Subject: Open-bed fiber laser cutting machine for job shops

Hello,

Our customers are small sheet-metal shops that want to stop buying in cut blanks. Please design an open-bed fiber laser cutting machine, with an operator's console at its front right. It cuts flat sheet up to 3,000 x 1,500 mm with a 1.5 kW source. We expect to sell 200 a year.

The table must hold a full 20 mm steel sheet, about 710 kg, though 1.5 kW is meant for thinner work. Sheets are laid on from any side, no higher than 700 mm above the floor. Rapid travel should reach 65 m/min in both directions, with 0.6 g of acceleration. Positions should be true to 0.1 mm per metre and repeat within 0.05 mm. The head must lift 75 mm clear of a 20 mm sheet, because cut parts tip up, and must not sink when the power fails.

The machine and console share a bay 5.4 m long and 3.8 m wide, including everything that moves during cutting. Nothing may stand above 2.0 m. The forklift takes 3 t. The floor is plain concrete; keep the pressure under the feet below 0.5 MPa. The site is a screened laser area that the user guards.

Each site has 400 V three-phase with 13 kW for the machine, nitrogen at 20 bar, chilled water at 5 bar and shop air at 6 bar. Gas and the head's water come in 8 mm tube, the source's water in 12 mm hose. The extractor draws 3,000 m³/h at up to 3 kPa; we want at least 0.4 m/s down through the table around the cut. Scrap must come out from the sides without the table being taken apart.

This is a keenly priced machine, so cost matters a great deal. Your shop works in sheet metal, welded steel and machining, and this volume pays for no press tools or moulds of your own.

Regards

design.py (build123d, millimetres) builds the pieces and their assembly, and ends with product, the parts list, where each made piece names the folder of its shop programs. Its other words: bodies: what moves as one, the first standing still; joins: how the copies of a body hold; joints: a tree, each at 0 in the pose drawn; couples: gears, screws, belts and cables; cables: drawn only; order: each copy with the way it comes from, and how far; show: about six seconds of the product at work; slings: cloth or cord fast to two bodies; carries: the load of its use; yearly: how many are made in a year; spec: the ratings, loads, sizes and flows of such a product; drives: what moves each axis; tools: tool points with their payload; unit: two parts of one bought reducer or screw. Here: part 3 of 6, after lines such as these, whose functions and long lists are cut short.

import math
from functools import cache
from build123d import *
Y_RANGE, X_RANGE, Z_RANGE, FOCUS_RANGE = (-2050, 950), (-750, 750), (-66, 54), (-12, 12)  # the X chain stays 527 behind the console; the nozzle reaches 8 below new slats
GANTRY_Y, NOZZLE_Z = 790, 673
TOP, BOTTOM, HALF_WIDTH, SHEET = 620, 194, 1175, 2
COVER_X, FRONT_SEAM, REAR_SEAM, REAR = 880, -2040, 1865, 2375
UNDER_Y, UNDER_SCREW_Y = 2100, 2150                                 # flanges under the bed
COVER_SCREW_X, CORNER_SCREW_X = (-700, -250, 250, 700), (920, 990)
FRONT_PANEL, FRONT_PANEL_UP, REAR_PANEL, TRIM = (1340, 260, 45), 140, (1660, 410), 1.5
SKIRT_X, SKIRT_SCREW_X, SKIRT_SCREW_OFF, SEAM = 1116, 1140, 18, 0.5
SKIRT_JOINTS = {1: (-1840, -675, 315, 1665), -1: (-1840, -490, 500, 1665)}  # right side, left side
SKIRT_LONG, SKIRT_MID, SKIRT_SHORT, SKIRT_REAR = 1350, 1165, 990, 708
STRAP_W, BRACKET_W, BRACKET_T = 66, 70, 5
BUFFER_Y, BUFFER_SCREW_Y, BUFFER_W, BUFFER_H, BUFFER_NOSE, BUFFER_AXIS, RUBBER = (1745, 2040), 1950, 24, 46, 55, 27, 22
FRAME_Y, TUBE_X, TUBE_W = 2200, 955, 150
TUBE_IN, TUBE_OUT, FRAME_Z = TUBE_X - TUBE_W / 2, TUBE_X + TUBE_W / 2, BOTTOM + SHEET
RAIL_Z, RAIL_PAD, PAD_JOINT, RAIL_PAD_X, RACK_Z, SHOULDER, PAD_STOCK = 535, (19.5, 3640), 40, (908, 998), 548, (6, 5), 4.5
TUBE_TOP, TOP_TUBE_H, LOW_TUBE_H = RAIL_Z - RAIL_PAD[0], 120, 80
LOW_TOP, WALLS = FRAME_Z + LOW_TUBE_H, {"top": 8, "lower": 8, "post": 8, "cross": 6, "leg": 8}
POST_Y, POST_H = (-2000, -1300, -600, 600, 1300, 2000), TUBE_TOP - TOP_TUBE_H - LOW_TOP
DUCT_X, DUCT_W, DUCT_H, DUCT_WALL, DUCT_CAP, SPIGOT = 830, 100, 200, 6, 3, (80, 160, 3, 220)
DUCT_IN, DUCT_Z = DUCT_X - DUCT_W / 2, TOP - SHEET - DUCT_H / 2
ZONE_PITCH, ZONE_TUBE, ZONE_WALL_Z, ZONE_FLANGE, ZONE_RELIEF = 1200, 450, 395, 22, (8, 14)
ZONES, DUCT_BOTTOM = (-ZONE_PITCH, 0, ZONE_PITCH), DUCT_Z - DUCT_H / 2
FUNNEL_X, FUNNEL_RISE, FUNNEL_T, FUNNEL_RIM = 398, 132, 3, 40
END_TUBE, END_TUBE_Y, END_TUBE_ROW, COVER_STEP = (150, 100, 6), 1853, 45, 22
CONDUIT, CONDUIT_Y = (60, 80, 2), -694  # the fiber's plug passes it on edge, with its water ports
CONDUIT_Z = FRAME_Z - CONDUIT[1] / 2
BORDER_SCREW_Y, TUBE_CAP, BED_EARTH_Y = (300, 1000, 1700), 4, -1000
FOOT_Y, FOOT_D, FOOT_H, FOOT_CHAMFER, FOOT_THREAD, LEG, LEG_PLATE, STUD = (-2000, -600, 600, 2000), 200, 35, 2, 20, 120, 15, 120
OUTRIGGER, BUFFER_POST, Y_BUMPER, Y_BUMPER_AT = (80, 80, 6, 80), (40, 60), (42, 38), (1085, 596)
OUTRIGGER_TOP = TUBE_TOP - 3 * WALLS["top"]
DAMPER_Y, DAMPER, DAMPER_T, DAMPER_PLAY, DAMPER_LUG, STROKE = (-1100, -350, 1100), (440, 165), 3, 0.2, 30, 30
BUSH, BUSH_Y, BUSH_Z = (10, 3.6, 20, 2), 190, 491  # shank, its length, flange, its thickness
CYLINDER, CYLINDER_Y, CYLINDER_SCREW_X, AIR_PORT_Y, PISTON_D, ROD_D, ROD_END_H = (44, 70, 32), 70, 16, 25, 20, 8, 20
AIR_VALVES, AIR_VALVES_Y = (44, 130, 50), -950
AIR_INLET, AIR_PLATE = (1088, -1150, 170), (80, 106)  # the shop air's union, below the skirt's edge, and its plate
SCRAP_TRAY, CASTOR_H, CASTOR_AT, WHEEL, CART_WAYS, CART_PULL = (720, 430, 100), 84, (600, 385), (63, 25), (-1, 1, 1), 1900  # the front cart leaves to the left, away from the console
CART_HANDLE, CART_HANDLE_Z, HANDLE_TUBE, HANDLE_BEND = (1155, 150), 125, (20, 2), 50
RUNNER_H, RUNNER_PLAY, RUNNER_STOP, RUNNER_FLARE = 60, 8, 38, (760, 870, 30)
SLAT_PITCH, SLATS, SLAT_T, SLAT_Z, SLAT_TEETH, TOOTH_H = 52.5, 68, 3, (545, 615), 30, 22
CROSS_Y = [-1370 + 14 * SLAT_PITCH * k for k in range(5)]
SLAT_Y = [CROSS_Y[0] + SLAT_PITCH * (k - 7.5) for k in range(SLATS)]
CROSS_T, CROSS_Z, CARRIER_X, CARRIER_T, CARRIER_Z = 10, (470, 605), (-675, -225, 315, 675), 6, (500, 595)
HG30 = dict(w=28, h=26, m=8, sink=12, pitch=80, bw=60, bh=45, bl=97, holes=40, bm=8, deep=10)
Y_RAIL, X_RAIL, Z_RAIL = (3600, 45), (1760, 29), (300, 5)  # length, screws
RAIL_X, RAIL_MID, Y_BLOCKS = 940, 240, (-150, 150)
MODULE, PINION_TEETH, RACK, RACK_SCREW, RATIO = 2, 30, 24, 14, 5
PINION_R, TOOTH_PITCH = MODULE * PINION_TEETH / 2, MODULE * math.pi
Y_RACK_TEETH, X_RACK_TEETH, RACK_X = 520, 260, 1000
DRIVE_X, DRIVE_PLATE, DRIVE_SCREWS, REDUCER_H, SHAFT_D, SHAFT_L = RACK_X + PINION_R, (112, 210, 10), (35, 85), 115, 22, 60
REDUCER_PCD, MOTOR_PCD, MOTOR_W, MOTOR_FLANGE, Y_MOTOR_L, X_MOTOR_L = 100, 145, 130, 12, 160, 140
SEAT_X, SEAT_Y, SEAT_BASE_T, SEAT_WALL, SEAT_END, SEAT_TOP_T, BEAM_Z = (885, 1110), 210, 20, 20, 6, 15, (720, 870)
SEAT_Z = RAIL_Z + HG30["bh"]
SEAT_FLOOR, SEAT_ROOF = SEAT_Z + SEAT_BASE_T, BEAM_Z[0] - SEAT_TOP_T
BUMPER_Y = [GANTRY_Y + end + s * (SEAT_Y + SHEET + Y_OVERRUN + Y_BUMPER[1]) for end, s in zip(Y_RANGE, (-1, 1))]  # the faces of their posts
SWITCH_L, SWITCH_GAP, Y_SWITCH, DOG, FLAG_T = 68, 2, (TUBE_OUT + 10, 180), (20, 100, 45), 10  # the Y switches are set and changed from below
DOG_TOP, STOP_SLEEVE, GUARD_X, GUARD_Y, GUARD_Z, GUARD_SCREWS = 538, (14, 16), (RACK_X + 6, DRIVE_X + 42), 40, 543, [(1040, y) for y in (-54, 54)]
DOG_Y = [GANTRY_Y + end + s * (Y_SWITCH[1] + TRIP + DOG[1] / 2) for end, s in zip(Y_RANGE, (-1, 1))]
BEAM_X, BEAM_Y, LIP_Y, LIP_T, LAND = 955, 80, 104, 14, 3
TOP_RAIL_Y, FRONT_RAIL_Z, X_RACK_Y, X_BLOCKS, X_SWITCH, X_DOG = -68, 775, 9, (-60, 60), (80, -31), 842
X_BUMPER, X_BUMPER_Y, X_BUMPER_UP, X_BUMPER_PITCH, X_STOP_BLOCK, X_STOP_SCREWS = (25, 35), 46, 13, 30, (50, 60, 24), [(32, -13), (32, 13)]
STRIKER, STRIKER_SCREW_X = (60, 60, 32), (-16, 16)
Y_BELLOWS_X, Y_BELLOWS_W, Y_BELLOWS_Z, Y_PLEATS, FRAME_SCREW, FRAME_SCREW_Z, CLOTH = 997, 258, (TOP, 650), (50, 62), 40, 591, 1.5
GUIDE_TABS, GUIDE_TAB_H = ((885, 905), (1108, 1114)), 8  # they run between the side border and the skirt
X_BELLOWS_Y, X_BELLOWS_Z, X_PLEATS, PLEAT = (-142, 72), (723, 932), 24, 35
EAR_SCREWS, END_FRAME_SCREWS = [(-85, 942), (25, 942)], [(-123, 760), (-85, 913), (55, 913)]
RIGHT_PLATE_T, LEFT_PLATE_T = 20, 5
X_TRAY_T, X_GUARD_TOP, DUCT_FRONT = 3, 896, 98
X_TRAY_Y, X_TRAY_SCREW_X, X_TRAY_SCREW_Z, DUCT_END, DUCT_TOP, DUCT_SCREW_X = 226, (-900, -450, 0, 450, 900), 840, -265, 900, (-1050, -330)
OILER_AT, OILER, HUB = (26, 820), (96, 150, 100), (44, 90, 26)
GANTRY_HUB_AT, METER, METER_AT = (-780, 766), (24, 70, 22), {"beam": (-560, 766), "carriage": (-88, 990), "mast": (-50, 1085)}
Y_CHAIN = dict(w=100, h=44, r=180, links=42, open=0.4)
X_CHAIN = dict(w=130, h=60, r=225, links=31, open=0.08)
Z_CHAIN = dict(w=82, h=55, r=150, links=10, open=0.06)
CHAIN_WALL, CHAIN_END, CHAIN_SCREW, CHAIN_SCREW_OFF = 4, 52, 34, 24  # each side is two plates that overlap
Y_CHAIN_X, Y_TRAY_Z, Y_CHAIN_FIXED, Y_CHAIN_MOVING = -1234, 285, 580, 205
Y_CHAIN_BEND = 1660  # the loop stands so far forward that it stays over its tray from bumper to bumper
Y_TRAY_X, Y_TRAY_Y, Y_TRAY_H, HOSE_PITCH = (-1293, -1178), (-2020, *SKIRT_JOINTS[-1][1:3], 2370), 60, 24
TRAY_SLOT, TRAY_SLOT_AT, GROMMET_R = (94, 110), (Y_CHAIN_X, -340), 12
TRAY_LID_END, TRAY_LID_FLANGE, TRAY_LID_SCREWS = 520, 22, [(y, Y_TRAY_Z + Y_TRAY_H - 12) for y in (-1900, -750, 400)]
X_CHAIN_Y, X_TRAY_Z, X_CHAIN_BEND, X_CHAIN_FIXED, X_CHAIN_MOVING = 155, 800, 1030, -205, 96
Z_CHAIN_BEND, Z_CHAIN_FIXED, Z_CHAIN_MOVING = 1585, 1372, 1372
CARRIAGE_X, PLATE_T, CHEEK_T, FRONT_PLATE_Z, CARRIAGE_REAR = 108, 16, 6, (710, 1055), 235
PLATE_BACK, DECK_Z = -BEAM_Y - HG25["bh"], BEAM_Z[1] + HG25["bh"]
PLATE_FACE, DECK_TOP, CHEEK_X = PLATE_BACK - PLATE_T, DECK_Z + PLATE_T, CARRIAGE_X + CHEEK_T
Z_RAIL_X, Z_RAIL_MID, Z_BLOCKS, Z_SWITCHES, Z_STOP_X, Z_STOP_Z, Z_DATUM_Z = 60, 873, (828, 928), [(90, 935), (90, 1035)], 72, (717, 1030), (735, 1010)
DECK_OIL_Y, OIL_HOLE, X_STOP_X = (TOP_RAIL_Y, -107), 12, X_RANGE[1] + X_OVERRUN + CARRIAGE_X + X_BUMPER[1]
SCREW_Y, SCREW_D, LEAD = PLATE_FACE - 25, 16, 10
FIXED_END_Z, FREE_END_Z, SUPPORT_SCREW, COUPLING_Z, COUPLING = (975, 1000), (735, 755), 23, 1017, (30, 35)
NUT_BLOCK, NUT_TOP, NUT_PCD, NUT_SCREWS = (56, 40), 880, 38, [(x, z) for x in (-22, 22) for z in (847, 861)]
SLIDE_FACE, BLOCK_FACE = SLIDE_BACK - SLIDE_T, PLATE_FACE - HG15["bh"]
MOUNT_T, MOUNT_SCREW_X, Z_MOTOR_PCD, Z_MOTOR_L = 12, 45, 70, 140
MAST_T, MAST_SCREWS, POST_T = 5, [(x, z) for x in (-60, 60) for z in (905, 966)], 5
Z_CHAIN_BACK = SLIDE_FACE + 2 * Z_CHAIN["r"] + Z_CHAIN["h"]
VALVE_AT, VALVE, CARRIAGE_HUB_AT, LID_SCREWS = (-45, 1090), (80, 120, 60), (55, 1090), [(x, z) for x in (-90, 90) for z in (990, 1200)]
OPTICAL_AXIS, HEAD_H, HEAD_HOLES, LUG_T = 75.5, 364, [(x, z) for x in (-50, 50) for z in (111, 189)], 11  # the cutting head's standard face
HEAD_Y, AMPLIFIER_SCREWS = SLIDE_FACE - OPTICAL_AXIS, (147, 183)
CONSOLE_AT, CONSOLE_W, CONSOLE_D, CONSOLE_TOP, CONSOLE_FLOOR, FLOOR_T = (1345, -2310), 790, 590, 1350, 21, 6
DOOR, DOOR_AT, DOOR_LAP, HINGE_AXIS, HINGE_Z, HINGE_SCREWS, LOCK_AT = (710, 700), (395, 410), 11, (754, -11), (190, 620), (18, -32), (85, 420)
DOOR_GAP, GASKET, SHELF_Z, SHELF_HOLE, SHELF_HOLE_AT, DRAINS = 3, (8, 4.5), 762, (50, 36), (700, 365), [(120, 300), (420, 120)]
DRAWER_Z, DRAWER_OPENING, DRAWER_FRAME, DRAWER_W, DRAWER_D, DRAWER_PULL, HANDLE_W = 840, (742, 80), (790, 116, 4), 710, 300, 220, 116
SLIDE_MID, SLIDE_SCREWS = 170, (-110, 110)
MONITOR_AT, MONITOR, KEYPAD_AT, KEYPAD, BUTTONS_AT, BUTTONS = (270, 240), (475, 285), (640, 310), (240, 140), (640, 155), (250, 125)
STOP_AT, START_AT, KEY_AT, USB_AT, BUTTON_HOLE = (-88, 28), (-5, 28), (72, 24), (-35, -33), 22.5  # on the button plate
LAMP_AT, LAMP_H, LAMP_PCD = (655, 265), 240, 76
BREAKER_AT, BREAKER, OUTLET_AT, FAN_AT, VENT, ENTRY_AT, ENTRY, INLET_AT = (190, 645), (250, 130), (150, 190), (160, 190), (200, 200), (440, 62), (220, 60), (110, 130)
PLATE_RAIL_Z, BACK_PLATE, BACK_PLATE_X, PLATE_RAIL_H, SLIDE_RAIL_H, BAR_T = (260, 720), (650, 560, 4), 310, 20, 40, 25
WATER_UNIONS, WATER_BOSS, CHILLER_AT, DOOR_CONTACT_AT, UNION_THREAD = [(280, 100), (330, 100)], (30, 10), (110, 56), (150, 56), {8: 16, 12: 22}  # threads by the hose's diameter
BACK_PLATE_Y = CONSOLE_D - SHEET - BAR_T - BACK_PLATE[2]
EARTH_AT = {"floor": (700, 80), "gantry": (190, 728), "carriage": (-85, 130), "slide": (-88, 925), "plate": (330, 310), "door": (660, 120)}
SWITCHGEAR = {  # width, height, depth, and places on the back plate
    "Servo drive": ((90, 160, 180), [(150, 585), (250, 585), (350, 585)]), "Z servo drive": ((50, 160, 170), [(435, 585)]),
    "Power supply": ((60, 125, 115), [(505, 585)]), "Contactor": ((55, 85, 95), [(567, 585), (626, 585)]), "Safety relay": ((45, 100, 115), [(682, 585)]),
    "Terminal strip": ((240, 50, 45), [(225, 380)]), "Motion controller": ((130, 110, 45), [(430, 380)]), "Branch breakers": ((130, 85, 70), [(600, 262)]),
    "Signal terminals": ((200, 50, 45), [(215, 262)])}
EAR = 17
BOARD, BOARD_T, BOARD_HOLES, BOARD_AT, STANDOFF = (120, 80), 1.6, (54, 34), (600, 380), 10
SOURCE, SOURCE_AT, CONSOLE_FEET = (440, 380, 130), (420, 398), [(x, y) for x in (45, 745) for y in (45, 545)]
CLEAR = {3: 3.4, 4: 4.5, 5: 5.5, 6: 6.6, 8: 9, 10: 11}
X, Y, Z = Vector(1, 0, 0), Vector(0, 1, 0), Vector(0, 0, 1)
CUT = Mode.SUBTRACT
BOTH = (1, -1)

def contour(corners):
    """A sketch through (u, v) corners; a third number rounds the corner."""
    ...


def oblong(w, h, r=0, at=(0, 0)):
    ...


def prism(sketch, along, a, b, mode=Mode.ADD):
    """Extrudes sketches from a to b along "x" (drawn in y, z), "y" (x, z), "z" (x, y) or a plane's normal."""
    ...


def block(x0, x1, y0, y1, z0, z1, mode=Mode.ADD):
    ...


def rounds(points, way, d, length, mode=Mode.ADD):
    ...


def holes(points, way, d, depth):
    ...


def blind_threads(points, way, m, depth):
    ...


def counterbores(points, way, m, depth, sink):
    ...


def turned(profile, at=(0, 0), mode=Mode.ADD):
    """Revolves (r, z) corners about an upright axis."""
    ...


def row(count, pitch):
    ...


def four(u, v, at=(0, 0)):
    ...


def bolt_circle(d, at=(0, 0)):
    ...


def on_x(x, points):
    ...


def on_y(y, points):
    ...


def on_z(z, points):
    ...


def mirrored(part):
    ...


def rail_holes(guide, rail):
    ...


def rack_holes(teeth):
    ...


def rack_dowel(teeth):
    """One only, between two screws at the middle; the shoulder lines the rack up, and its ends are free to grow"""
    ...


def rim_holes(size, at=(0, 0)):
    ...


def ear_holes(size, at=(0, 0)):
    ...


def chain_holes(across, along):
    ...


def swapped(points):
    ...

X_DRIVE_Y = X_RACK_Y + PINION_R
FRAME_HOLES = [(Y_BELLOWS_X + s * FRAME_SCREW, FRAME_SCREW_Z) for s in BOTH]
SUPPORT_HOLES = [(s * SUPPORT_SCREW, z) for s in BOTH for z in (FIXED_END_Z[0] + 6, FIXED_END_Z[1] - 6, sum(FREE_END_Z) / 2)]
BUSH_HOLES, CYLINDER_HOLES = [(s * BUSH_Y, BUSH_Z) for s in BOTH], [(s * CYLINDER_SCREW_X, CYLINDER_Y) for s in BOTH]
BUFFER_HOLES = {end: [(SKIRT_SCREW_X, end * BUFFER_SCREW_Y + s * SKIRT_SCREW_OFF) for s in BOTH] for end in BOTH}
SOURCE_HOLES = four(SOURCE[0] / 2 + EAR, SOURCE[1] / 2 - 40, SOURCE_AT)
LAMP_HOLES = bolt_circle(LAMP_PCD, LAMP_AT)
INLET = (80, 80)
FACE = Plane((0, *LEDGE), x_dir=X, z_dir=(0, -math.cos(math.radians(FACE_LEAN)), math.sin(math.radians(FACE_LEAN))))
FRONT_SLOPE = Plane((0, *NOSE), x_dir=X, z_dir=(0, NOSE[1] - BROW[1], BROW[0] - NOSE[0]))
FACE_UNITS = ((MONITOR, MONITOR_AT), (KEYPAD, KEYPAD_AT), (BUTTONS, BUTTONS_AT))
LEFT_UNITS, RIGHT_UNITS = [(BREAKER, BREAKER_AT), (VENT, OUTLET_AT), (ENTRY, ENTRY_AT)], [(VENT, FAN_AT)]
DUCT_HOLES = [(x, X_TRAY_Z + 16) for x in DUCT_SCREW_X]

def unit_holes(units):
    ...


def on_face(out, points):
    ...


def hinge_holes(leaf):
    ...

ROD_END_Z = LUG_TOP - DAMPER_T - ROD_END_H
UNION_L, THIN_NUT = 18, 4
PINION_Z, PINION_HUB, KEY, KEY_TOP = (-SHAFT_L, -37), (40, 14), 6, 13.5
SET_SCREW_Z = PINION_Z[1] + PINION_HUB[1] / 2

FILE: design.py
def make_pinion():
    base, angle = PINION_R * math.cos(math.radians(20)), lambda a: math.tan(a) - a
    radii = [PINION_R - 1.25 * MODULE, base, PINION_R - 1, PINION_R, PINION_R + 1, PINION_R + MODULE]
    half = [(r, (TOOTH_PITCH / 4 - 0.05) / PINION_R + angle(math.radians(20)) - angle(math.acos(min(base / r, 1)))) for r in radii]
    tooth = [(r, -a) for r, a in half] + half[::-1]
    with BuildPart() as p:
        prism(contour([(r * math.cos(a + k * math.tau / PINION_TEETH), r * math.sin(a + k * math.tau / PINION_TEETH)) for k in range(PINION_TEETH) for r, a in tooth]), "z", *PINION_Z)
        rounds([(0, 0, PINION_Z[1])], Z, *PINION_HUB)
        holes([(0, 0, -SHAFT_L)], Z, SHAFT_D + 0.02, SHAFT_L)
        block(0, KEY_TOP + 0.3, -KEY / 2 - 0.01, KEY / 2 + 0.01, -SHAFT_L, 0, CUT)  # DIN 6885 keyway
        holes([(KEY_TOP, 0, SET_SCREW_Z)], X, 6, 10)
    return p.part


def make_reducer_housing():
    with BuildPart() as p:
        prism(oblong(90, 90, 6), "z", 0, 72)
        rounds([(0, 0, -4)], Z, 79.96, REDUCER_H)
        prism(oblong(MOTOR_W, MOTOR_W, 8), "z", REDUCER_H - 15, REDUCER_H)
        turned([(0, -4), (11.05, -4), (11.05, 4), (30.05, 4), (30.05, 46), (22.05, 46), (22.05, REDUCER_H - 6), (55, REDUCER_H - 6), (55, REDUCER_H), (0, REDUCER_H)], mode=CUT)
        blind_threads(on_z(0, bolt_circle(REDUCER_PCD)), Z, 6, 15)
        holes(on_z(REDUCER_H, bolt_circle(MOTOR_PCD)), -Z, 8, 15)
    return p.part


def make_reducer_output():
    with BuildPart() as p:
        turned([(0, -SHAFT_L), (10, -SHAFT_L), (SHAFT_D / 2, 1 - SHAFT_L), (SHAFT_D / 2, 4.1), (30, 4.1), (30, 45.9), (0, 45.9)])
        block(0, KEY_TOP, -KEY / 2, KEY / 2, 4 - SHAFT_L, -16)
    return p.part


def make_reducer_input():
    with BuildPart() as p:
        turned([(0, 46.1), (22, 46.1), (22, REDUCER_H - 8), (SHAFT_D / 2, REDUCER_H - 8), (SHAFT_D / 2, 62), (0, 62)])
    return p.part


def servo(w, flange, length, pcd, m, pilot, shaft, plug_z):
    """A servo's case, with its flange on z = 0 and its one-cable socket toward +y."""
    with BuildPart() as p:
        prism(oblong(w, w, w / 16), "z", 0, 0.78 * length)
        prism([oblong(w / 2.6, w / 2.6, w / 12, at) for at in four(w / 2, w / 2)], "z", flange, length, CUT)  # room for the flange screws
        rounds([(0, 0, 0)], Z, 0.74 * w, length)  # encoder cap
        rounds([(0, 0, 0)], -Z, pilot - 0.04, 3)
        rounds([(0, 0, plug_z)], Y, 0.2 * w + 4, 0.68 * w)
        holes([(0, 0, -3)], Z, shaft + 0.1, 0.9 * length)
        holes([(0, 0, flange + 4)], Z, 0.5 * w + 1, 0.55 * length + 1)
        holes(on_z(0, bolt_circle(pcd)), Z, CLEAR[m], flange)
    return p.part


def rotor(w, flange, length, shaft, reach):
    with BuildPart() as p:
        rounds([(0, 0, -reach)], Z, shaft, reach + 0.9 * length - 3.1)
        rounds([(0, 0, flange + 4.5)], Z, 0.5 * w, 0.55 * length)
    return p.part


def make_servo(length):
    return servo(MOTOR_W, MOTOR_FLANGE, length, MOTOR_PCD, 8, 110, SHAFT_D, 35)


def make_servo_rotor(length):
    return rotor(MOTOR_W, MOTOR_FLANGE, length, SHAFT_D, 50)


def make_z_servo():
    return servo(60, 7, Z_MOTOR_L, Z_MOTOR_PCD, 5, 50, 14, 95)


def make_z_servo_rotor():
    return rotor(60, 7, Z_MOTOR_L, 14, 30)


def make_coupling():
    d, length = COUPLING
    with BuildPart() as p:
        turned([(5, 0), (d / 2, 0), (d / 2, 12), (d / 2 - 2, 12), (d / 2 - 2, length - 12), (d / 2, length - 12), (d / 2, length), (7, length), (7, length / 2), (5, length / 2)])
    return p.part


def make_ball_screw():
    (a, b), (c, d), r, top = FREE_END_Z, FIXED_END_Z, SCREW_D / 2, COUPLING_Z + 14
    with BuildPart() as p:
        turned([(0, a + 5), (5, a + 5), (5, b), (r, b), (r, c), (6, c), (6, d + 14), (5, d + 14), (5, top), (0, top)])
    return p.part


def make_ball_nut():
    with BuildPart() as p:
        turned([(SCREW_D / 2 + 0.05, -33), (13.98, -33), (13.98, 0), (24, 0), (24, 10), (SCREW_D / 2 + 0.05, 10)])
        for s in BOTH:
            block(-24, 24, s * 20, s * 24, 0, 10, CUT)
        holes(on_z(0, bolt_circle(NUT_PCD)), Z, CLEAR[5], 10)
        holes([(-24, 0, 5)], X, 4, 5)  # oil port
    return p.part


SUPPORT_H = 32.5

def make_screw_support(zs):
    """BK12 and BF12 housings, 25 from their base to the screw."""
    base = PLATE_FACE - SCREW_Y
    with BuildPart() as p:
        block(-30, 30, base - SUPPORT_H, base, *zs)
        block(-17, 17, -18, base, *zs)
        holes([(0, 0, zs[0])], Z, 24.1, zs[1] - zs[0])
        holes(on_y(base, [(x, z) for x, z in SUPPORT_HOLES if zs[0] < z < zs[1]]), -Y, CLEAR[6], SUPPORT_H)
    return p.part


def make_fixed_bearing():
    """The inner rings of the angular-contact pair, with their lock nut."""
    a, b = FIXED_END_Z
    with BuildPart() as p:
        turned([(6, a), (12, a), (12, b + 0.2), (13, b + 0.2), (13, b + 12), (6, b + 12)])
    return p.part


def make_free_bearing():
    a, b = FREE_END_Z
    with BuildPart() as p:
        turned([(4.995, b - 9), (12, b - 9), (12, b), (4.995, b)])
    return p.part


def make_limit_switch():
    """Its sensing face is at z = 0; its thread sets the gap."""
    with BuildPart() as p:
        turned([(0, 0), (5.5, 0), (6, 0.5), (6, SWITCH_L), (0, SWITCH_L)])
    return p.part


# ======== Cutting head; its origin is the nozzle's tip

HEAD_W, PLUG_H, HEAD_PORTS = 68, 80, {"gas": (50, 8, 100), "water in": (66, -10, 158), "water out": (50, -10, 235), "lead": (48, 55, 315)}
PLUG_PORTS = {"water in": (-28, 0, 40), "water out": (28, 0, 64)}  # from the mouth of the QBH socket

LENS_D, FOCAL_LENGTH, LENS_CELL, WATER_WAY_X = 30, 150, (38, 18), 27
OPTICS = {"Lower window": (86, 5), "Collimator lens": (214, 8), "Upper window": (268, 4)}  # height and thickness


def make_cutting_head():
    w, back = HEAD_W / 2, OPTICAL_AXIS
    with BuildPart() as p:
        turned([(0, 10), (12, 10), (12, 17), (24, 17), (24, 28), (21, 28), (29, 45), (22, 45), (22, 337), (17.5, 337), (17.5, 352), (13, HEAD_H), (0, HEAD_H)])  # ceramic, lock ring, sensor cone, QBH socket
        prism(contour([(-w, w), (-w, 8 - w), (12 - w, -w), (w - 12, -w), (w, 8 - w), (w, w)]), "z", 45, 275)
        block(-38, 38, w - 6, back, 102, 200)
        block(-38, 38, back - 41, back, 200, 322)  # focus motor and its driver
        prism([oblong(120, 17, 7, (0, z)) for z in {z for _, z in HEAD_HOLES}], "y", back - LUG_T, back)
        rounds([(s * 26, -26, 88) for s in BOTH], -Y, 13, 18)  # knobs of the window drawer
        prism(contour([(-13, 196), (-11, 104), (11, 104), (13, 196)]), "y", -w - 1, -w)
        for x, y, z in HEAD_PORTS.values():
            rounds([(w - 2, y, z - 22)], X, 12, x - w + 2)
            rounds([(x, y, z - 30)], Z, 14, 30)
        for name, (x, y, z) in list(HEAD_PORTS.items())[:3]:
            holes([(x, y, z)], -Z, 4, 24)
            holes([(x, y, z - 22)], -X, 4, x - (0 if name == "gas" else WATER_WAY_X))
        (_, y, low), (_, _, high) = HEAD_PORTS["water in"], HEAD_PORTS["water out"]
        holes([(WATER_WAY_X, y, low - 25)], Z, 5, high - low + 6)
        counterbores(on_y(back - LUG_T, HEAD_HOLES), Y, 6, LUG_T, 6.5)
        blind_threads([(-w, 0, z) for z in AMPLIFIER_SCREWS], X, 3, 7)
        turned([(0, 10), (6, 10), (6, 17), (4, 17), (13, 70), (13, 290), (8, 300), (8, HEAD_H), (0, HEAD_H)], mode=CUT)  # the beam's way
        for z, t in OPTICS.values():
            holes([(0, 0, z)], Z, LENS_D, t)
        room = LENS_CELL[1] + FOCUS_RANGE[1] - FOCUS_RANGE[0] + 2
        holes([(0, 0, FOCAL_LENGTH - room / 2)], Z, LENS_CELL[0] + 0.1, room)
    return p.part


def make_optic(name):
    with BuildPart() as p:
        rounds([(0, 0, OPTICS[name][0])], Z, LENS_D, OPTICS[name][1])
    return p.part


def make_focus_lens():
    """The lens in its cell, which the head's motor moves."""
    r, h = LENS_CELL[0] / 2, LENS_CELL[1] / 2
    with BuildPart() as p:
        turned([(u, FOCAL_LENGTH + v) for u, v in ((0, -4), (13, -2), (13, -h), (r, -h), (r, h), (13, h), (13, 2), (0, 4))])
    return p.part


def make_nozzle():
    with BuildPart() as p:
        turned([(0.75, 0), (2.5, 0), (14, 8), (14, 10), (6, 10), (6, 15), (3.5, 15), (0.75, 2)])
    return p.part


def make_fiber_plug():
    """With a water jacket round its mode stripper."""
    with BuildPart() as p:
        turned([(0, -45), (8, -45), (8, 0), (13, 0), (13, 55), (7, PLUG_H), (0, PLUG_H)])
        for x, y, z in PLUG_PORTS.values():
            rounds([(0, y, z - 22)], X * x, 10, abs(x))
            rounds([(x, y, z - 30)], Z, 14, 30)
        turned([(6, 12), (10.5, 12), (10.5, 48), (6, 48)], mode=CUT)
        for x, y, z in PLUG_PORTS.values():
            holes([(x, y, z)], -Z, 4, 24)
            holes([(x, y, z - 22)], X * -x, 4, abs(x) - 8)
    return p.part


def make_height_amplifier():
    with BuildPart() as p:
        prism(oblong(36, 60, 4, (0, sum(AMPLIFIER_SCREWS) / 2)), "x", -16, 0)
        holes([(0, 0, z) for z in AMPLIFIER_SCREWS], -X, CLEAR[3], 16)
    return p.part


# ======== Bellows and drag chains
# Pulled flat, the Y covers are 3,870 and 3,790 long and the X covers 1,890; at the bumpers they need 3,640, 3,500 and 1,770

def make_y_bellows(length, pleats):
    """Rides on the side border and the skirt. Each pleat has a PVC stiffener with two guide tabs, and is closed at both edges."""
    (low, high), half = Y_BELLOWS_Z, Y_BELLOWS_W / 2
    folds = [(SHEET + k * (length - 2 * SHEET) / (2 * pleats), high if k % 2 else low + CLOTH) for k in range(2 * pleats + 1)]
    tabs = [(a - Y_BELLOWS_X, b - Y_BELLOWS_X) for a, b in GUIDE_TABS]
    trough = (SEAT_X[1] - SEAT_X[0]) / 2 - 2
    frame = [(half, high - 8), (half, low), (trough, low), (trough, FRAME_SCREW_Z - 11)]
    with BuildPart() as p:
        prism(contour([*folds, (length - SHEET, low), (SHEET, low)]), "x", -half, half)
        prism([contour([(a[0], low), (c[0], low), (b[0], high - CLOTH)]) for a, b, c in zip(folds[::2], folds[1::2], folds[2::2])], "x", CLOTH - half, half - CLOTH, CUT)
        for a, b in tabs:
            prism([oblong(1, GUIDE_TAB_H + 1, at=(y, low - (GUIDE_TAB_H - 1) / 2)) for y, _ in folds[2:-1:2]], "x", a, b)
        for y in (0, length - SHEET):
            prism(contour(frame + [(-x, z) for x, z in frame[::-1]]), "y", y, y + SHEET)
            holes([(s * FRAME_SCREW, y, FRAME_SCREW_Z) for s in BOTH], Y, CLEAR[4], SHEET)
    return p.part


END_FRAME_T = 4


def make_right_x_bellows():
    (front, rear), (low, high), x0, x1 = X_BELLOWS_Y, X_BELLOWS_Z, CHEEK_X + SHEET, SEAT_X[1] - END_FRAME_T

    def ell(inset, width, top=0):
        y, z = front + inset, high - inset
        return contour([(y, low), (y, z + top), (rear, z + top), (rear, z - width), (y + width, z - width), (y + width, low)])

    with BuildPart() as p:
        loft([Plane.YZ.offset(x0 + k * (x1 - x0) / (2 * X_PLEATS)) * ell(0 if k % 2 else PLEAT - CLOTH, CLOTH) for k in range(2 * X_PLEATS + 1)], ruled=True)
        prism(ell(0, PLEAT + 1, 20), "x", CHEEK_X, x0)
        prism(ell(0, PLEAT + 1), "x", x1, SEAT_X[1])
        holes(on_x(CHEEK_X, EAR_SCREWS), X, CLEAR[4], SHEET)
        holes(on_x(x1, END_FRAME_SCREWS), X, CLEAR[4], END_FRAME_T)
    return p.part


def make_left_x_bellows():
    return mirrored(make_right_x_bellows())


def make_drag_chain(chain, fixed, bend, moving, floor):
    """Runs along x from the fixed pin round the bend to the moving pin; floor: the side of the moving bracket's floor. Its links are drawn as one"""
    w, h, r, t = chain["w"] / 2, chain["h"] / 2, chain["r"], CHAIN_WALL
    lower, arc = bend - fixed, math.pi * r
    pitch = (lower + arc + bend - moving) / chain["links"]

    def pin(s):
        turn = min(max(s - lower, 0), arc) / r
        return Vector(fixed + min(s, lower) - max(s - lower - arc, 0) + r * math.sin(turn), r - r * math.cos(turn))

    pins = [pin(k * pitch) for k in range(chain["links"] + 1)]
    links = [(Location((a + b) / 2, math.degrees(math.atan2((b - a).Y, (b - a).X))), (b - a).length) for a, b in zip(pins, pins[1:])]
    plates = [at * oblong(length + 2 * h - 12, 2 * h - 1, h - 6) for at, length in links]
    bars = [at * oblong(length * (1 - chain["open"]) - (v > 0) * length * h / r, t, at=(0, v * (h - 0.8 - t / 2))) for at, length in links for v in BOTH]
    with BuildPart() as p:
        prism(bars, "z", t - w, w - t)
        for s in BOTH:
            prism(plates[0::2], "z", s * (w - t - 0.2), s * w)
            prism(plates[1::2], "z", s * (w - 2 * t), s * (w - t))
            rounds([(q.X, q.Y, s * (w - t - 0.1)) for q in pins], Z * s, 0.75 * h, t + 0.8)
        for end, side in ((pins[0], -1), (pins[-1], floor)):
            u, v = end.X, end.Y + side * h
            block(u - CHAIN_END, u + 2, v, v - side * CLOTH, -w + 0.3, w - 0.3)
            for s in BOTH:
                block(u - CHAIN_END, u, end.Y - h, end.Y + h, s * (w - 1.9), s * (w - 0.3))
            holes([(along, v, across) for across, along in chain_holes(0, u)], Y * -side, CLEAR[5], CLOTH)
    return p.part


# ======== Electrical units; they face +z

EAR_T, RIM_T, SOCKET_DEPTH = 4, 5, 6
WATER_PORTS = [(x - SOURCE_AT[0], SOURCE[1] / 2 + WATER_BOSS[1], z - CONSOLE_FLOOR) for x, z in WATER_UNIONS]


def make_wall_unit(size):
    """A case with two screw ears and a row of sockets"""
    w, h, d = size
    with BuildPart() as p:
        prism(oblong(w, h, 3), "z", 0, d)
        prism(oblong(18, h + 2 * EAR + 14, 4), "z", 0, EAR_T)
        prism([oblong(0.6 * w, h / 7, at=(0, y)) for y in row(3, h / 3.5)], "z", d - SOCKET_DEPTH, d, CUT)
        holes(on_z(0, ear_holes(size)), Z, CLEAR[4], EAR_T)
    return p.part


def make_laser_source():
    w, d, h = SOURCE
    with BuildPart() as p:
        prism(oblong(w, d, 4), "z", 0, h)
        prism(oblong(w + 2 * EAR + 16, d - 40, 4), "z", 0, EAR_T)
        holes([(x - SOURCE_AT[0], y - SOURCE_AT[1], 0) for x, y in SOURCE_HOLES], Z, CLEAR[5], EAR_T)
        rounds(WATER_PORTS, -Y, *WATER_BOSS)  # they reach through the console's back, so that no water is jointed inside
        holes(WATER_PORTS, -Y, UNION_THREAD[12], UNION_L + 2)
    return p.part


def panel_unit(size, depth):
    prism(oblong(*size, 3), "z", 0, RIM_T)
    prism(oblong(size[0] - 30, size[1] - 30, 3), "z", -depth, 0)
    holes(on_z(0, rim_holes(size)), Z, CLEAR[4], RIM_T)


SCREEN = (MONITOR[0] - 56, MONITOR[1] - 62)


def make_panel_computer():
    with BuildPart() as p:
        panel_unit(MONITOR, 60)
        prism(oblong(SCREEN[0] + 3, SCREEN[1] + 3), "z", 1, RIM_T, CUT)
    return p.part


def make_screen():
    with BuildPart() as p:
        prism(oblong(*SCREEN), "z", 1, RIM_T - 1)
    return p.part


def keypad_keys():
    return ([oblong(108, 42, 1, (-42, 14))] + [oblong(19, 11, 1, (x, y)) for x in (-85, -55, -25, 3, 94) for y in (-27, -42)]
            + [oblong(14, 11, 1, (x, y)) for x in (37, 65, 81, 97) for y in (39, 25, 11, -3)] + [oblong(15, 11, 1, (48 + x, -34 + y)) for x, y in ((0, 0), (17, 0), (-17, 0), (0, 13), (0, -13))])


def make_height_controller():
    with BuildPart() as p:
        panel_unit(KEYPAD, 50)
        prism(keypad_keys(), "z", 0, RIM_T, CUT)
        block(-104, 104.5, -50, 48, -2, 0, CUT)
    return p.part


def make_key_mat():
    with BuildPart() as p:
        block(-104, 104.5, -50, 48, -2, 0)
        prism(keypad_keys(), "z", 0, RIM_T + 1.5)
    return p.part


def make_breaker_box():
    with BuildPart() as p:
        panel_unit(BREAKER, 70)
        prism(oblong(180, 56, 3), "z", RIM_T, RIM_T + 16)
        rounds([(x, 12, RIM_T + 16) for x in (-8, 18)], Z, 12, 3)
    return p.part


def make_breaker_lever():
    with BuildPart() as p:
        prism([oblong(12, 30, 1, (x - 56, -4)) for x in row(3, 18)], "z", RIM_T + 16, RIM_T + 26)
        block(-80, -32, -19, -11, RIM_T + 22, RIM_T + 30)
    return p.part


def make_filter_vent(depth):
    with BuildPart() as p:
        panel_unit(VENT, depth)
        prism([oblong(VENT[0] - 44, 8, at=(0, y)) for y in row(10, 16)], "z", -depth, RIM_T, CUT)
    return p.part


ENTRY_LANES, ENTRY_CABLES = row(9, 20), (8, 11, 11, 11, 9, 8, 9, 6, 6)  # fiber, four servos, two trunks, earth, damper valves


def make_cable_entry():
    with BuildPart() as p:
        panel_unit(ENTRY, 6)
        for x, d in zip(ENTRY_LANES, ENTRY_CABLES):
            holes([(-x, 0, RIM_T)], -Z, d, RIM_T + 6)
    return p.part


def make_mains_inlet():
    with BuildPart() as p:
        prism(oblong(*INLET, 3), "z", 0, RIM_T)
        turned([(0, -25), (26, -25), (26, 0), (32, 0), (32, 50), (29, 50), (29, 10), (0, 10)])  # IEC 60309, 32 A
        holes(on_z(0, rim_holes(INLET)), Z, CLEAR[4], RIM_T)
    return p.part


def make_control_device(cap, height):
    with BuildPart() as p:
        turned([(0, -40), (11, -40), (11, 0), (14.5, 0), (14.5, height / 2), (cap / 2, height / 2), (cap / 2, height, height / 4), (0, height)])
    return p.part


def make_usb_port():
    with BuildPart() as p:
        rounds([(0, 0, 0)], -Z, 22, 30)
        prism(oblong(32, 25, 4), "z", 0, 4)
        block(-6.3, 6.3, -2.6, 2.6, -6, 4, CUT)  # USB type A
    return p.part


def make_signal_lamp():
    with BuildPart() as p:
        turned([(0, 0), (45, 0), (45, RIM_T), (26, RIM_T), (24, 28), (33, 56, 38), (20, 88), (20, 105), (14, 108), (14, 120), (18, 122), (18, 178), (15, 180), (15, LAMP_H, 4), (0, LAMP_H)])
        holes(on_z(0, bolt_circle(LAMP_PCD)), Z, CLEAR[4], RIM_T)
    return p.part


def make_keyboard():
    with BuildPart() as p:
        prism(oblong(440, 140, 6), "z", 0, 14)
        prism([oblong(17, 17, at=(x, y)) for x in row(20, 20) for y in row(5, 22)], "z", 14, 19)
    return p.part


# ======== Hinges, lock, handle and slides

def make_hinge_fixed_leaf():
    y = -HINGE_AXIS[1]
    with BuildPart() as p:
        block(7, 27, y - 4, y, -30, 30)
        for s in BOTH:
            rounds([(0, 0, s * 10.1)], Z * s, 12, 19.9)
            block(0, 8, 2, y, s * 10.1, s * 30)
        rounds([(0, 0, -30)], Z, 5, 60)
        holes([(HINGE_SCREWS[0], y, s * 18) for s in BOTH], -Y, CLEAR[4], 4)
    return p.part


def make_hinge_door_leaf():
    y = -HINGE_AXIS[1] - DOOR_GAP - SHEET
    with BuildPart() as p:
        block(HINGE_SCREWS[1] - 7, -7, y - 4, y, -30, 30)
        block(-8, 0, y - 4, y - 0.5, -10, 10)
        rounds([(0, 0, -10)], Z, 12, 20)
        holes([(0, 0, -10)], Z, 5.1, 20)
        holes([(HINGE_SCREWS[1], y, s * 18) for s in BOTH], -Y, CLEAR[4], 4)
    return p.part


LOCK_T, TONGUE_Z, TONGUE_T, TONGUE_W, TONGUE_RAMP, LOCK_SQUARE = 10, 2 * SHEET + DOOR_GAP + 0.2, 3, 18, (5.5, 2), 6


def make_lock_case():
    with BuildPart() as p:
        prism(oblong(30, 112, 14), "z", 0, LOCK_T)
        rounds([(0, 0, 0)], -Z, 20, TONGUE_Z - 0.1)
        holes([(0, 0, LOCK_T)], -Z, 10.1, 20)
        blind_threads([(0, s * 40, 0) for s in BOTH], Z, 4, 7)
    return p.part


def make_lock_handle():
    with BuildPart() as p:
        prism(oblong(16, 76, 7, (0, -16)), "z", LOCK_T + 0.1, LOCK_T + 6)
        rounds([(0, 0, LOCK_T + 0.1)], -Z, 10, LOCK_T + 0.1 + TONGUE_Z)
        prism(oblong(LOCK_SQUARE, LOCK_SQUARE), "z", 0.2 - TONGUE_Z - TONGUE_T, -TONGUE_Z)
        blind_threads([(0, 0, 0.2 - TONGUE_Z - TONGUE_T)], Z, 4, 11)
    return p.part


def make_lock_tongue():
    """Its edges are ramps that draw the door onto its gasket"""
    w, (run, rise) = TONGUE_W / 2, TONGUE_RAMP
    with BuildPart() as p:
        prism(oblong(56, TONGUE_W, 4, (-17, 0)), "z", -TONGUE_Z - TONGUE_T, -TONGUE_Z)
        prism([contour([(s * w, -TONGUE_Z - rise), (s * w, -TONGUE_Z), (s * (w - run), -TONGUE_Z)]) for s in BOTH], "x", -45, -15, CUT)
        prism(oblong(LOCK_SQUARE + 0.1, LOCK_SQUARE + 0.1), "z", -TONGUE_Z - TONGUE_T, -TONGUE_Z, CUT)
    return p.part


def make_drawer_handle():
    half = HANDLE_W / 2
    with BuildPart() as p:
        prism(contour([(-half - 5, 0), (-half - 5, -34, 12), (half + 5, -34, 12), (half + 5, 0), (half - 5, 0), (half - 5, -24, 3), (5 - half, -24, 3), (5 - half, 0)]), "z", -5, 5)
        blind_threads([(s * half, 0, 0) for s in BOTH], -Y, 4, 10)
    return p.part


SLIDE_W, SLIDE_L = (CONSOLE_W - DRAWER_W) / 2 - SHEET - BAR_T, 290


def make_slide_channel():
    with BuildPart() as p:
        block(0, SHEET, -SLIDE_L / 2, SLIDE_L / 2, -20, 34)
        block(0, SLIDE_W - 2, -SLIDE_L / 2, SLIDE_L / 2, -20, 20)
        block(SHEET, SLIDE_W, -SLIDE_L / 2, SLIDE_L / 2, -13.05, 13.05, CUT)
        holes([(0, y, 27) for y in SLIDE_SCREWS], X, CLEAR[4], SHEET)
    return p.part


def make_slide_runner():
    with BuildPart() as p:
        block(SHEET + 0.1, SLIDE_W, -SLIDE_L / 2, SLIDE_L / 2, -13, 13)
        holes([(SHEET, y, 0) for y in SLIDE_SCREWS], X, 4, SLIDE_W)
    return p.part


# ======== Where the copies stand

def facing(at, out, across):
    """A place whose z points out of a wall, and whose x runs across it."""
    return Plane(at, x_dir=across, z_dir=out).location


def driven(points, way, frames=(Location(),)):
    """Places for screws whose heads bear at the points and whose shanks point along way, in each of the frames."""
    return [frame * Plane(p, z_dir=-way).location for frame in frames for p in points]


HERE, TURN = Location(), Rot(0, 0, 180)
SIDES = (HERE, TURN)  # the left side is the right one, turned about the middle
GANTRY, CONSOLE = Pos(0, GANTRY_Y, 0), Pos(*CONSOLE_AT, 0)
SEATS = [GANTRY * side for side in SIDES]
FEET = [(s * TUBE_X, y) for s in BOTH for y in FOOT_Y]
LEG_Z = FRAME_Z - LEG - LEG_PLATE
ALONG_X = Rot(0, 0, 90)
JOINTS = [(side, s * y) for s, side in zip(BOTH, SIDES) for y in SKIRT_JOINTS[s]]
BUFFERS = [Pos(s * SKIRT_SCREW_X, e * BUFFER_Y[0], TOP) * end for s in BOTH for e, end in zip(BOTH, SIDES)]
BUMPERS = [Pos(s * Y_BUMPER_AT[0], y, 0) * end for s in BOTH for y, end in zip(BUMPER_Y, SIDES[::-1])]  # on the post's face, which looks along -y
DAMPERS = [side * Pos(0, y, 0) for side in SIDES for y in DAMPER_Y]
CYLINDERS = [at * Pos(DUCT_X, 0, 0) for at in DAMPERS]
BUSHES = driven(on_x(DUCT_IN, BUSH_HOLES), X, DAMPERS)
AIR_VALVES_PLACE = facing((TUBE_OUT, AIR_VALVES_Y, LOW_TOP - LOW_TUBE_H / 2), X, Z)
CARTS = [Pos(0, zone, 0) * SIDES[way < 0] for zone, way in zip(ZONES, CART_WAYS)]
CASTORS = [cart * Pos(*at, WHEEL[0] / 2) for cart in CARTS for at in four(*CASTOR_AT)]
PADS = [Pos(0, RAIL_MID, 0) * side for side in SIDES]
Y_RAILS, Y_RACKS = ([pad * Pos(x, 0, z) for pad in PADS] for x, z in ((RAIL_X, RAIL_Z), (RACK_X, RACK_Z)))
X_RAILS = [GANTRY * Pos(0, TOP_RAIL_Y, BEAM_Z[1]) * ALONG_X, GANTRY * facing((0, -BEAM_Y, FRONT_RAIL_Z), -Y, Z)]
X_RACK = GANTRY * Pos(0, X_RACK_Y, BEAM_Z[1]) * ALONG_X
X_STOP_BLOCKS = [GANTRY * Pos(0, X_BUMPER_Y, BEAM_Z[1]) * side * Pos(X_STOP_X, 0, 0) for side in SIDES]
STRIKERS = [GANTRY * facing((s * (CARRIAGE_X - STRIKER[0] / 2), X_BUMPER_Y, DECK_Z), -Z, X) for s in BOTH]
Z_RAILS = [GANTRY * facing((s * Z_RAIL_X, PLATE_FACE, Z_RAIL_MID), -Y, X) for s in BOTH]
Y_DRIVES = [GANTRY * Pos(s * DRIVE_X, 0, SEAT_FLOOR + DRIVE_PLATE[2]) for s in BOTH]
X_DRIVE = GANTRY * Pos(0, X_DRIVE_Y, DECK_TOP + DRIVE_PLATE[2])
DRIVES = [*Y_DRIVES, X_DRIVE * ALONG_X]
DEGREES_PER_MM = math.degrees(1 / PINION_R)
PINIONS = [drive * Rot(0, 0, s * (GANTRY_Y - RAIL_MID) * DEGREES_PER_MM) for s, drive in zip((1, -1, 0), DRIVES)]
MOTORS = [drive * Pos(0, 0, REDUCER_H) for drive in (*Y_DRIVES, X_DRIVE * TURN)]
BALL_SCREW = GANTRY * Pos(0, SCREW_Y, 0)
HEAD = GANTRY * Pos(0, HEAD_Y, NOZZLE_Z)
Y_CHAIN_AT = facing((Y_CHAIN_X, 0, Y_TRAY_Z + Y_CHAIN["h"] / 2), X, Y)
X_CHAIN_AT = GANTRY * facing((0, X_CHAIN_Y, X_TRAY_Z + X_CHAIN["h"] / 2), -Y, X)
Z_CHAIN_AT = GANTRY * facing((0, Z_CHAIN_BACK - Z_CHAIN["h"] / 2, 0), X, Z)
Y_CHAIN_ENDS = (Y_CHAIN_FIXED, Y_CHAIN_BEND, GANTRY_Y + Y_CHAIN_MOVING)
X_CHAIN_ENDS, Z_CHAIN_ENDS = (X_CHAIN_FIXED, X_CHAIN_BEND, X_CHAIN_MOVING), (Z_CHAIN_FIXED, Z_CHAIN_BEND, Z_CHAIN_MOVING)
SEAT_FRONT, SEAT_REAR, TROUGH_END = GANTRY_Y - SEAT_Y, GANTRY_Y + SEAT_Y, REAR - SHEET
TROUGH_HOLES = [(s * x, z) for s in BOTH for x, z in FRAME_HOLES]
OILER_PLACE = GANTRY * facing((-SEAT_X[1] - LEFT_PLATE_T, *OILER_AT), -X, -Y)
GANTRY_HUB = GANTRY * facing((GANTRY_HUB_AT[0], BEAM_Y, GANTRY_HUB_AT[1]), Y, Z)
METERS = {name: GANTRY * facing(*on_y(y, [METER_AT[name]]), out, along) for name, y, out, along in (
    ("beam", BEAM_Y, Y, Z), ("carriage", PLATE_BACK, Y, X), ("mast", SLIDE_FACE - MAST_T, -Y, X))}
VALVE_PLACE, CARRIAGE_HUB = (GANTRY * facing((x, CARRIAGE_REAR - POST_T, z), -Y, X) for x, z in (VALVE_AT, CARRIAGE_HUB_AT))
GEAR = {name: [CONSOLE * facing((x, BACK_PLATE_Y, z), -Y, X) for x, z in spots] for name, (_, spots) in SWITCHGEAR.items()}
MONITOR_PLACE, KEYPAD_PLACE, BUTTON_PLACE = (CONSOLE * FACE.location * Pos(*at) for at in (MONITOR_AT, KEYPAD_AT, BUTTONS_AT))
BREAKER_PLACE, OUTLET_PLACE, ENTRY_PLACE = (CONSOLE * facing((0, *at), -X, -Y) for at in (BREAKER_AT, OUTLET_AT, ENTRY_AT))
FAN_PLACE, INLET_PLACE = CONSOLE * facing((CONSOLE_W, *FAN_AT), X, Y), CONSOLE * facing((INLET_AT[0], CONSOLE_D, INLET_AT[1]), Y, -X)
BOARD_PLACE = CONSOLE * facing((BOARD_AT[0], BACK_PLATE_Y - STANDOFF, BOARD_AT[1]), -Y, X)
LOCK = CONSOLE * facing((LOCK_AT[0], -DOOR_GAP - SHEET, LOCK_AT[1]), -Y, X)
HINGES = [CONSOLE * Pos(*HINGE_AXIS, z) for z in HINGE_Z]
SLIDES = [CONSOLE * Pos(CONSOLE_W / 2, SLIDE_MID, DRAWER_Z - 5) * side * Pos(-DRAWER_W / 2 - SLIDE_W, 0, 0) for side in SIDES]
UNIONS = [facing((sum(Y_TRAY_X) / 2 + x, Y_TRAY_Y[0] - SHEET, Y_TRAY_Z + (Y_TRAY_H - SHEET) / 2), -Y, Z) for x in row(4, HOSE_PITCH)]
SOURCE_PLACE, CHILLER_PLACE = CONSOLE * Pos(*SOURCE_AT, CONSOLE_FLOOR), CONSOLE * facing(*on_y(CONSOLE_D, [CHILLER_AT]), Y, Z)
DOOR_CONTACT, AIR_UNION = CONSOLE * facing(*on_y(CONSOLE_D, [DOOR_CONTACT_AT]), Y, Z), facing(AIR_INLET, -Y, Z)
EARTHS = {  # five screws and two studs; the lug points along x
    "bed": facing((TUBE_X, BED_EARTH_Y, FRAME_Z), -Z, -Y), "floor": CONSOLE * facing((*EARTH_AT["floor"], CONSOLE_FLOOR), Z, Y),
    "gantry": GANTRY * facing((-SEAT_X[1] - LEFT_PLATE_T, *EARTH_AT["gantry"]), -X, -Y), "carriage": GANTRY * facing((*EARTH_AT["carriage"], DECK_TOP), Z, X),
    "slide": GANTRY * facing(*on_y(SLIDE_FACE, [EARTH_AT["slide"]]), -Y, Z), "plate": CONSOLE * facing(*on_y(BACK_PLATE_Y, [EARTH_AT["plate"]]), -Y, X),
    "door": CONSOLE * facing(*on_y(-DOOR_GAP, [EARTH_AT["door"]]), Y, Z)}
EARTH_POINTS = list(EARTHS.values())
SWITCH_SEATS = [  # where the lock nut stands, and how far it is from there to the steel that is sensed
    *[(seat * Pos(Y_SWITCH[0], s * Y_SWITCH[1], SEAT_Z - THIN_NUT), SEAT_Z - THIN_NUT - DOG_TOP) for seat in SEATS for s in BOTH],
    *[(at, PLATE_BACK - BLOCK_FACE - FLAG_T) for at in driven(on_y(PLATE_BACK, Z_SWITCHES), -Y, [GANTRY])],
    *[(GANTRY * Pos(s * X_SWITCH[0], X_SWITCH[1], DECK_TOP), DECK_TOP - BEAM_Z[1] - LAND - 10) for s in BOTH]]
SWITCHES = [at * Pos(0, 0, SWITCH_GAP - reach) for at, reach in SWITCH_SEATS]
PRESS_NUTS = {  # by the sheet that they are pressed into, from its far side
    "Console front-1": [at for points, way in ((on_face(-SHEET, unit_holes(FACE_UNITS)), FACE.z_dir), (on_y(SHEET, hinge_holes(0)), -Y), (on_z(CONSOLE_TOP - SHEET, LAMP_HOLES), Z))
                        for at in driven(points, way, [CONSOLE])],
    "Console back-1": driven(on_y(CONSOLE_D - SHEET, rim_holes(INLET, INLET_AT)), Y, [CONSOLE]),
    "Console left side-1": driven(on_x(SHEET, unit_holes(LEFT_UNITS)), -X, [CONSOLE]),
    "Console right side-1": driven(on_x(CONSOLE_W - SHEET, unit_holes(RIGHT_UNITS)), X, [CONSOLE]),
    "Right corner skin-1": driven(on_y(FRONT_SEAM - SHEET, TROUGH_HOLES[:2]), Y), "Left corner skin-1": driven(on_y(FRONT_SEAM - SHEET, TROUGH_HOLES[2:]), Y),
    "Cable tray-1": driven(on_y(X_TRAY_Y - X_TRAY_T, DUCT_HOLES), Y, [GANTRY]), "Door-1": driven(on_y(-DOOR_GAP, hinge_holes(1)), -Y, [CONSOLE]),
    "Tray lid-1": driven(on_x(Y_TRAY_X[0] + 2 * SHEET, TRAY_LID_SCREWS), -X)}
DEVICES = [STOP_AT, START_AT, KEY_AT, USB_AT]


def skirts(length):
    return [side * Pos(0, s * (a + b) / 2, 0) for s, side in zip(BOTH, SIDES) for a, b in zip(SKIRT_JOINTS[s], SKIRT_JOINTS[s][1:]) if b - a == length]


def trims(length):
    return [at * Pos(HALF_WIDTH, 0, 0) for at in skirts(length)]


def ear_screws(size, frames):
    return driven(on_z(EAR_T, ear_holes(size)), -Z, frames)

def rim_screws(size, frames, t=RIM_T):
    return driven(on_z(t, rim_holes(size)), -Z, frames)


def rail_screws(guide, rail, frames):
    return driven([(0, y, guide["h"] - guide["sink"]) for y in rail_holes(guide, rail)], -Z, frames)


def rack_screws(teeth, frames):
    return driven([(-RACK_SCREW, y, RACK - 7) for y in rack_holes(teeth)], -Z, frames)


def rack_pins(teeth, frames):
    return driven([(-RACK_SCREW, rack_dowel(teeth), RACK - 36)], -Z, frames)


def y_bellows(y0, y1):
    return [Pos(Y_BELLOWS_X, y0, 0), Pos(-Y_BELLOWS_X, y1, 0) * TURN]


def chain_screws(chain, ends, frame, end, floor=-1):
    v = (2 * chain["r"] if end else 0) + floor * (chain["h"] / 2 - CLOTH)
    return driven([(along, v, across) for across, along in chain_holes(0, ends[-end])], Y * floor, [frame])


places = {
    "Top tube": [side * Pos(TUBE_X, 0, TUBE_TOP - TOP_TUBE_H / 2) for side in SIDES],
    "Lower tube": [side * Pos(TUBE_X, 0, LOW_TOP - LOW_TUBE_H / 2) for side in SIDES],
    "Top tube cap": [side * Pos(s * TUBE_X, FRAME_Y, TUBE_TOP - TOP_TUBE_H / 2) for side, signs in zip(SIDES, (BOTH, BOTH[::-1])) for s in signs],
    "Lower tube cap": [side * Pos(s * TUBE_X, FRAME_Y, LOW_TOP - LOW_TUBE_H / 2) for side, signs in zip(SIDES, (BOTH, BOTH[::-1])) for s in signs],
    "Post": [side * Pos(TUBE_X, y, LOW_TOP + POST_H / 2) for side in SIDES for y in POST_Y],
    "Cross tube": [Pos(0, zone + s * ZONE_TUBE, LOW_TOP - LOW_TUBE_H / 2) for zone in ZONES for s in BOTH],
    "End cross tube": [Pos(0, s * UNDER_SCREW_Y, LOW_TOP - LOW_TUBE_H / 2) for s in BOTH],
    "Fume duct": [side * Pos(DUCT_X, 0, DUCT_Z) for side in SIDES],
    "Duct cap": [Pos(s * DUCT_X, -FRAME_Y - DUCT_CAP, DUCT_Z) for s in BOTH],
    "Duct outlet": [Pos(s * DUCT_X, FRAME_Y, DUCT_Z) for s in BOTH],
    "Exhaust spigot": [Pos(s * DUCT_X, FRAME_Y + DUCT_CAP + SPIGOT[3] / 2, DUCT_Z) for s in BOTH],
    "Table end tube": [Pos(0, y, TOP - SHEET - END_TUBE[1] / 2 - drop) for y, drop in ((END_TUBE_Y, 0), (-END_TUBE_Y, 0), (FRONT_SEAM, COVER_STEP))],
    "Cross member": [Pos(0, y, 0) for y in CROSS_Y],
    "Front carrier": [Pos(x, 0, 0) for x in CARRIER_X],
    "Rear carrier": [Pos(x, 0, 0) for x in CARRIER_X],
    "Long rail pad": PADS,
    "Short rail pad": PADS,
    "Switch dog": [Pos(s * Y_SWITCH[0], y, DOG_TOP - DOG[2] / 2) for s in BOTH for y in DOG_Y],
    "Outrigger": [Pos(s * (TUBE_OUT + OUTRIGGER[3] / 2), y + end * BUFFER_POST[1] / 2, OUTRIGGER_TOP - OUTRIGGER[1] / 2) for s in BOTH for y, end in zip(BUMPER_Y, (-1, 1))],
    "Buffer post": [at * Pos(0, BUFFER_POST[1] / 2, 0) for at in BUMPERS],
    "Y bumper": [at * facing((0, 0, Y_BUMPER_AT[1]), -Y, X) for at in BUMPERS],
    "Slag funnel": [Pos(s * FUNNEL_X, zone, LOW_TOP) for zone in ZONES for s in BOTH],
    "Zone wall": [Pos(0, y, 0) for y in row(len(ZONES) + 1, ZONE_PITCH)],
    "Cable conduit": [Pos(0, CONDUIT_Y, CONDUIT_Z)],
    "Tray runner": [cart * Pos(0, 0, FRAME_Z - RUNNER_H / 2) * Rot(flip, 0, 0) for cart, way in zip(CARTS, CART_WAYS) for flip in (0, 180)[::way]],
    "Skirt bracket": [side * Pos(0, y, 0) for side, y in JOINTS],
    "Air inlet plate": [HERE],
    "Leg": [Pos(*at, FRAME_Z - LEG / 2) for at in FEET],
    "Leg plate": [Pos(*at, LEG_Z) for at in FEET],
    "Foot pad": [Pos(*at, 0) for at in FEET],
    "Foot stud": [Pos(*at, STUD + 3) for at in FEET],
    "Foot nut": [Pos(*at, LEG_Z - 18) for at in FEET],
    "Foot lock nut": [Pos(*at, FRAME_Z - LEG + WALLS["leg"]) for at in FEET],
    "Leg plug": [facing((x + s * LEG / 2, y, FRAME_Z - LEG / 2), X * s, Y) for x, y in FEET for s in BOTH],
    "Slat": [Pos(0, y, SLAT_Z[0]) for y in SLAT_Y],
    "Scrap tray": [cart * Pos(0, 0, CASTOR_H) for cart in CARTS],
    "Cart handle": [cart * Pos(0, 0, CART_HANDLE_Z) for cart in CARTS],
    "Castor fork": CASTORS,
    "Castor wheel": CASTORS,
    "Damper": DAMPERS,
    "Damper bush": BUSHES,
    "Bush screw": [at * Pos(0, 0, BUSH[1] + BUSH[3]) for at in BUSHES],
    "Damper cylinder": CYLINDERS,
    "Damper rod": CYLINDERS,
    "Cylinder screw": driven(on_z(DUCT_BOTTOM - CYLINDER[2], CYLINDER_HOLES), Z, CYLINDERS),
    "Rod screw": driven([(0, STROKE / 2, ROD_END_Z)], Z, CYLINDERS),
    "Air valves": [AIR_VALVES_PLACE],
    "Air valve screw": ear_screws(AIR_VALVES, [AIR_VALVES_PLACE]),
    "Y rail": Y_RAILS,
    "Y rail screw": rail_screws(HG30, Y_RAIL, Y_RAILS),
    "Y rack": Y_RACKS,
    "Y rack screw": rack_screws(Y_RACK_TEETH, Y_RACKS),
    "Y rack dowel": rack_pins(Y_RACK_TEETH, Y_RACKS),
    "Front cover": [HERE],
    "Front panel": [FRONT_SLOPE.location * Pos(0, FRONT_PANEL_UP)],
    "Right corner skin": [HERE],
    "Left corner skin": [HERE],
    "Right corner side": [HERE],
    "Left corner side": [HERE],
    "Long skirt": skirts(SKIRT_LONG),
    "Middle skirt": skirts(SKIRT_MID),
    "Short skirt": skirts(SKIRT_SHORT),
    "Right rear skirt": [HERE],
    "Left rear skirt": [HERE],
    "Right rear corner": [HERE],
    "Left rear corner": [HERE],
    "Rear cover": [HERE],
    "Rear panel": [Pos(0, (REAR_SEAM + REAR) / 2, TOP)],
    "Joint strap": [side * Pos(0, y, 0) for side, y in JOINTS],
    "Front trim": [Pos(HALF_WIDTH, 0, 0), Pos(-HALF_WIDTH - TRIM, 0, 0)],
    "Rear trim": [Pos(HALF_WIDTH, 0, 0), Pos(-HALF_WIDTH - TRIM, 0, 0)],
    "Long trim": trims(SKIRT_LONG),
    "Middle trim": trims(SKIRT_MID),
    "Short trim": trims(SKIRT_SHORT),
    "Front side border": [Pos(DUCT_X, 0, TOP), Pos(-DUCT_X, 0, TOP - SHEET) * Rot(0, 180, 0)],
    "Rear side border": [Pos(DUCT_X, 0, TOP), Pos(-DUCT_X, 0, TOP - SHEET) * Rot(0, 180, 0)],
    "Front border": [HERE],
    "Rear border": [HERE],
    "Buffer": BUFFERS,
    "Buffer rubber": [at * facing((0, 0, BUFFER_AXIS), -Y, X) for at in BUFFERS],
    "Buffer screw": driven([(0, BUFFER_SCREW_Y - BUFFER_Y[0] + s * SKIRT_SCREW_OFF, BUFFER_H - 22) for s in BOTH], -Z, BUFFERS),
    "Buffer nut": driven([(s * x, y, TOP - SHEET) for s in BOTH for end in BOTH for x, y in BUFFER_HOLES[end]], Z),
    "Cover screw": driven([(x, FRONT_SEAM + END_TUBE_ROW, TOP - COVER_STEP) for x in COVER_SCREW_X] + [(x, END_TUBE_Y + END_TUBE_ROW, TOP) for x in COVER_SCREW_X], -Z),
    "Under screw": driven([(x, e * UNDER_SCREW_Y, BOTTOM) for e in BOTH for x in (*COVER_SCREW_X, *(s * x for s in BOTH for x in CORNER_SCREW_X))], Z),
    "Skirt screw": driven([(SKIRT_SCREW_X, y + s * SKIRT_SCREW_OFF, BOTTOM) for y in SKIRT_JOINTS[1] for s in BOTH], Z),
    "Tray arm screw": driven([(-SKIRT_SCREW_X, y + s * SKIRT_SCREW_OFF, BOTTOM - BRACKET_T) for y in SKIRT_JOINTS[-1] for s in BOTH], Z),
    "Strap screw": [side * at for side, y in JOINTS for at in driven([(SKIRT_SCREW_X, y + s * SKIRT_SCREW_OFF, TOP + TRIM) for s in BOTH], -Z)],
    "Border screw": driven([(DUCT_X, s * y, TOP) for y in BORDER_SCREW_Y for s in BOTH] + [(x, END_TUBE_Y - END_TUBE_ROW, TOP) for x in COVER_SCREW_X], -Z, SIDES),
    "Front chain tray": [HERE],
    "Middle chain tray": [HERE],
    "Rear chain tray": [HERE],
    "Tray lid": [HERE],
    "Tray lid screw": driven(on_x(Y_TRAY_X[0], TRAY_LID_SCREWS), X),
    "Tray end": [Pos(sum(Y_TRAY_X) / 2, Y_TRAY_Y[0], Y_TRAY_Z + (Y_TRAY_H - SHEET) / 2)],
    "Tray arm": [Pos(0, y, 0) for y in SKIRT_JOINTS[-1]],
    "Tray grommet": [Pos(*TRAY_SLOT_AT, Y_TRAY_Z)],
    "Y chain tray screw": chain_screws(Y_CHAIN, Y_CHAIN_ENDS, Y_CHAIN_AT, 0),
    "Tray nut": driven(on_z(Y_TRAY_Z - SHEET, chain_holes(Y_CHAIN_X, Y_CHAIN_FIXED)) + on_z(X_TRAY_Z - X_TRAY_T, swapped(chain_holes(GANTRY_Y + X_CHAIN_Y, X_CHAIN_FIXED))), Z),
    "Hose union": [*UNIONS, AIR_UNION],
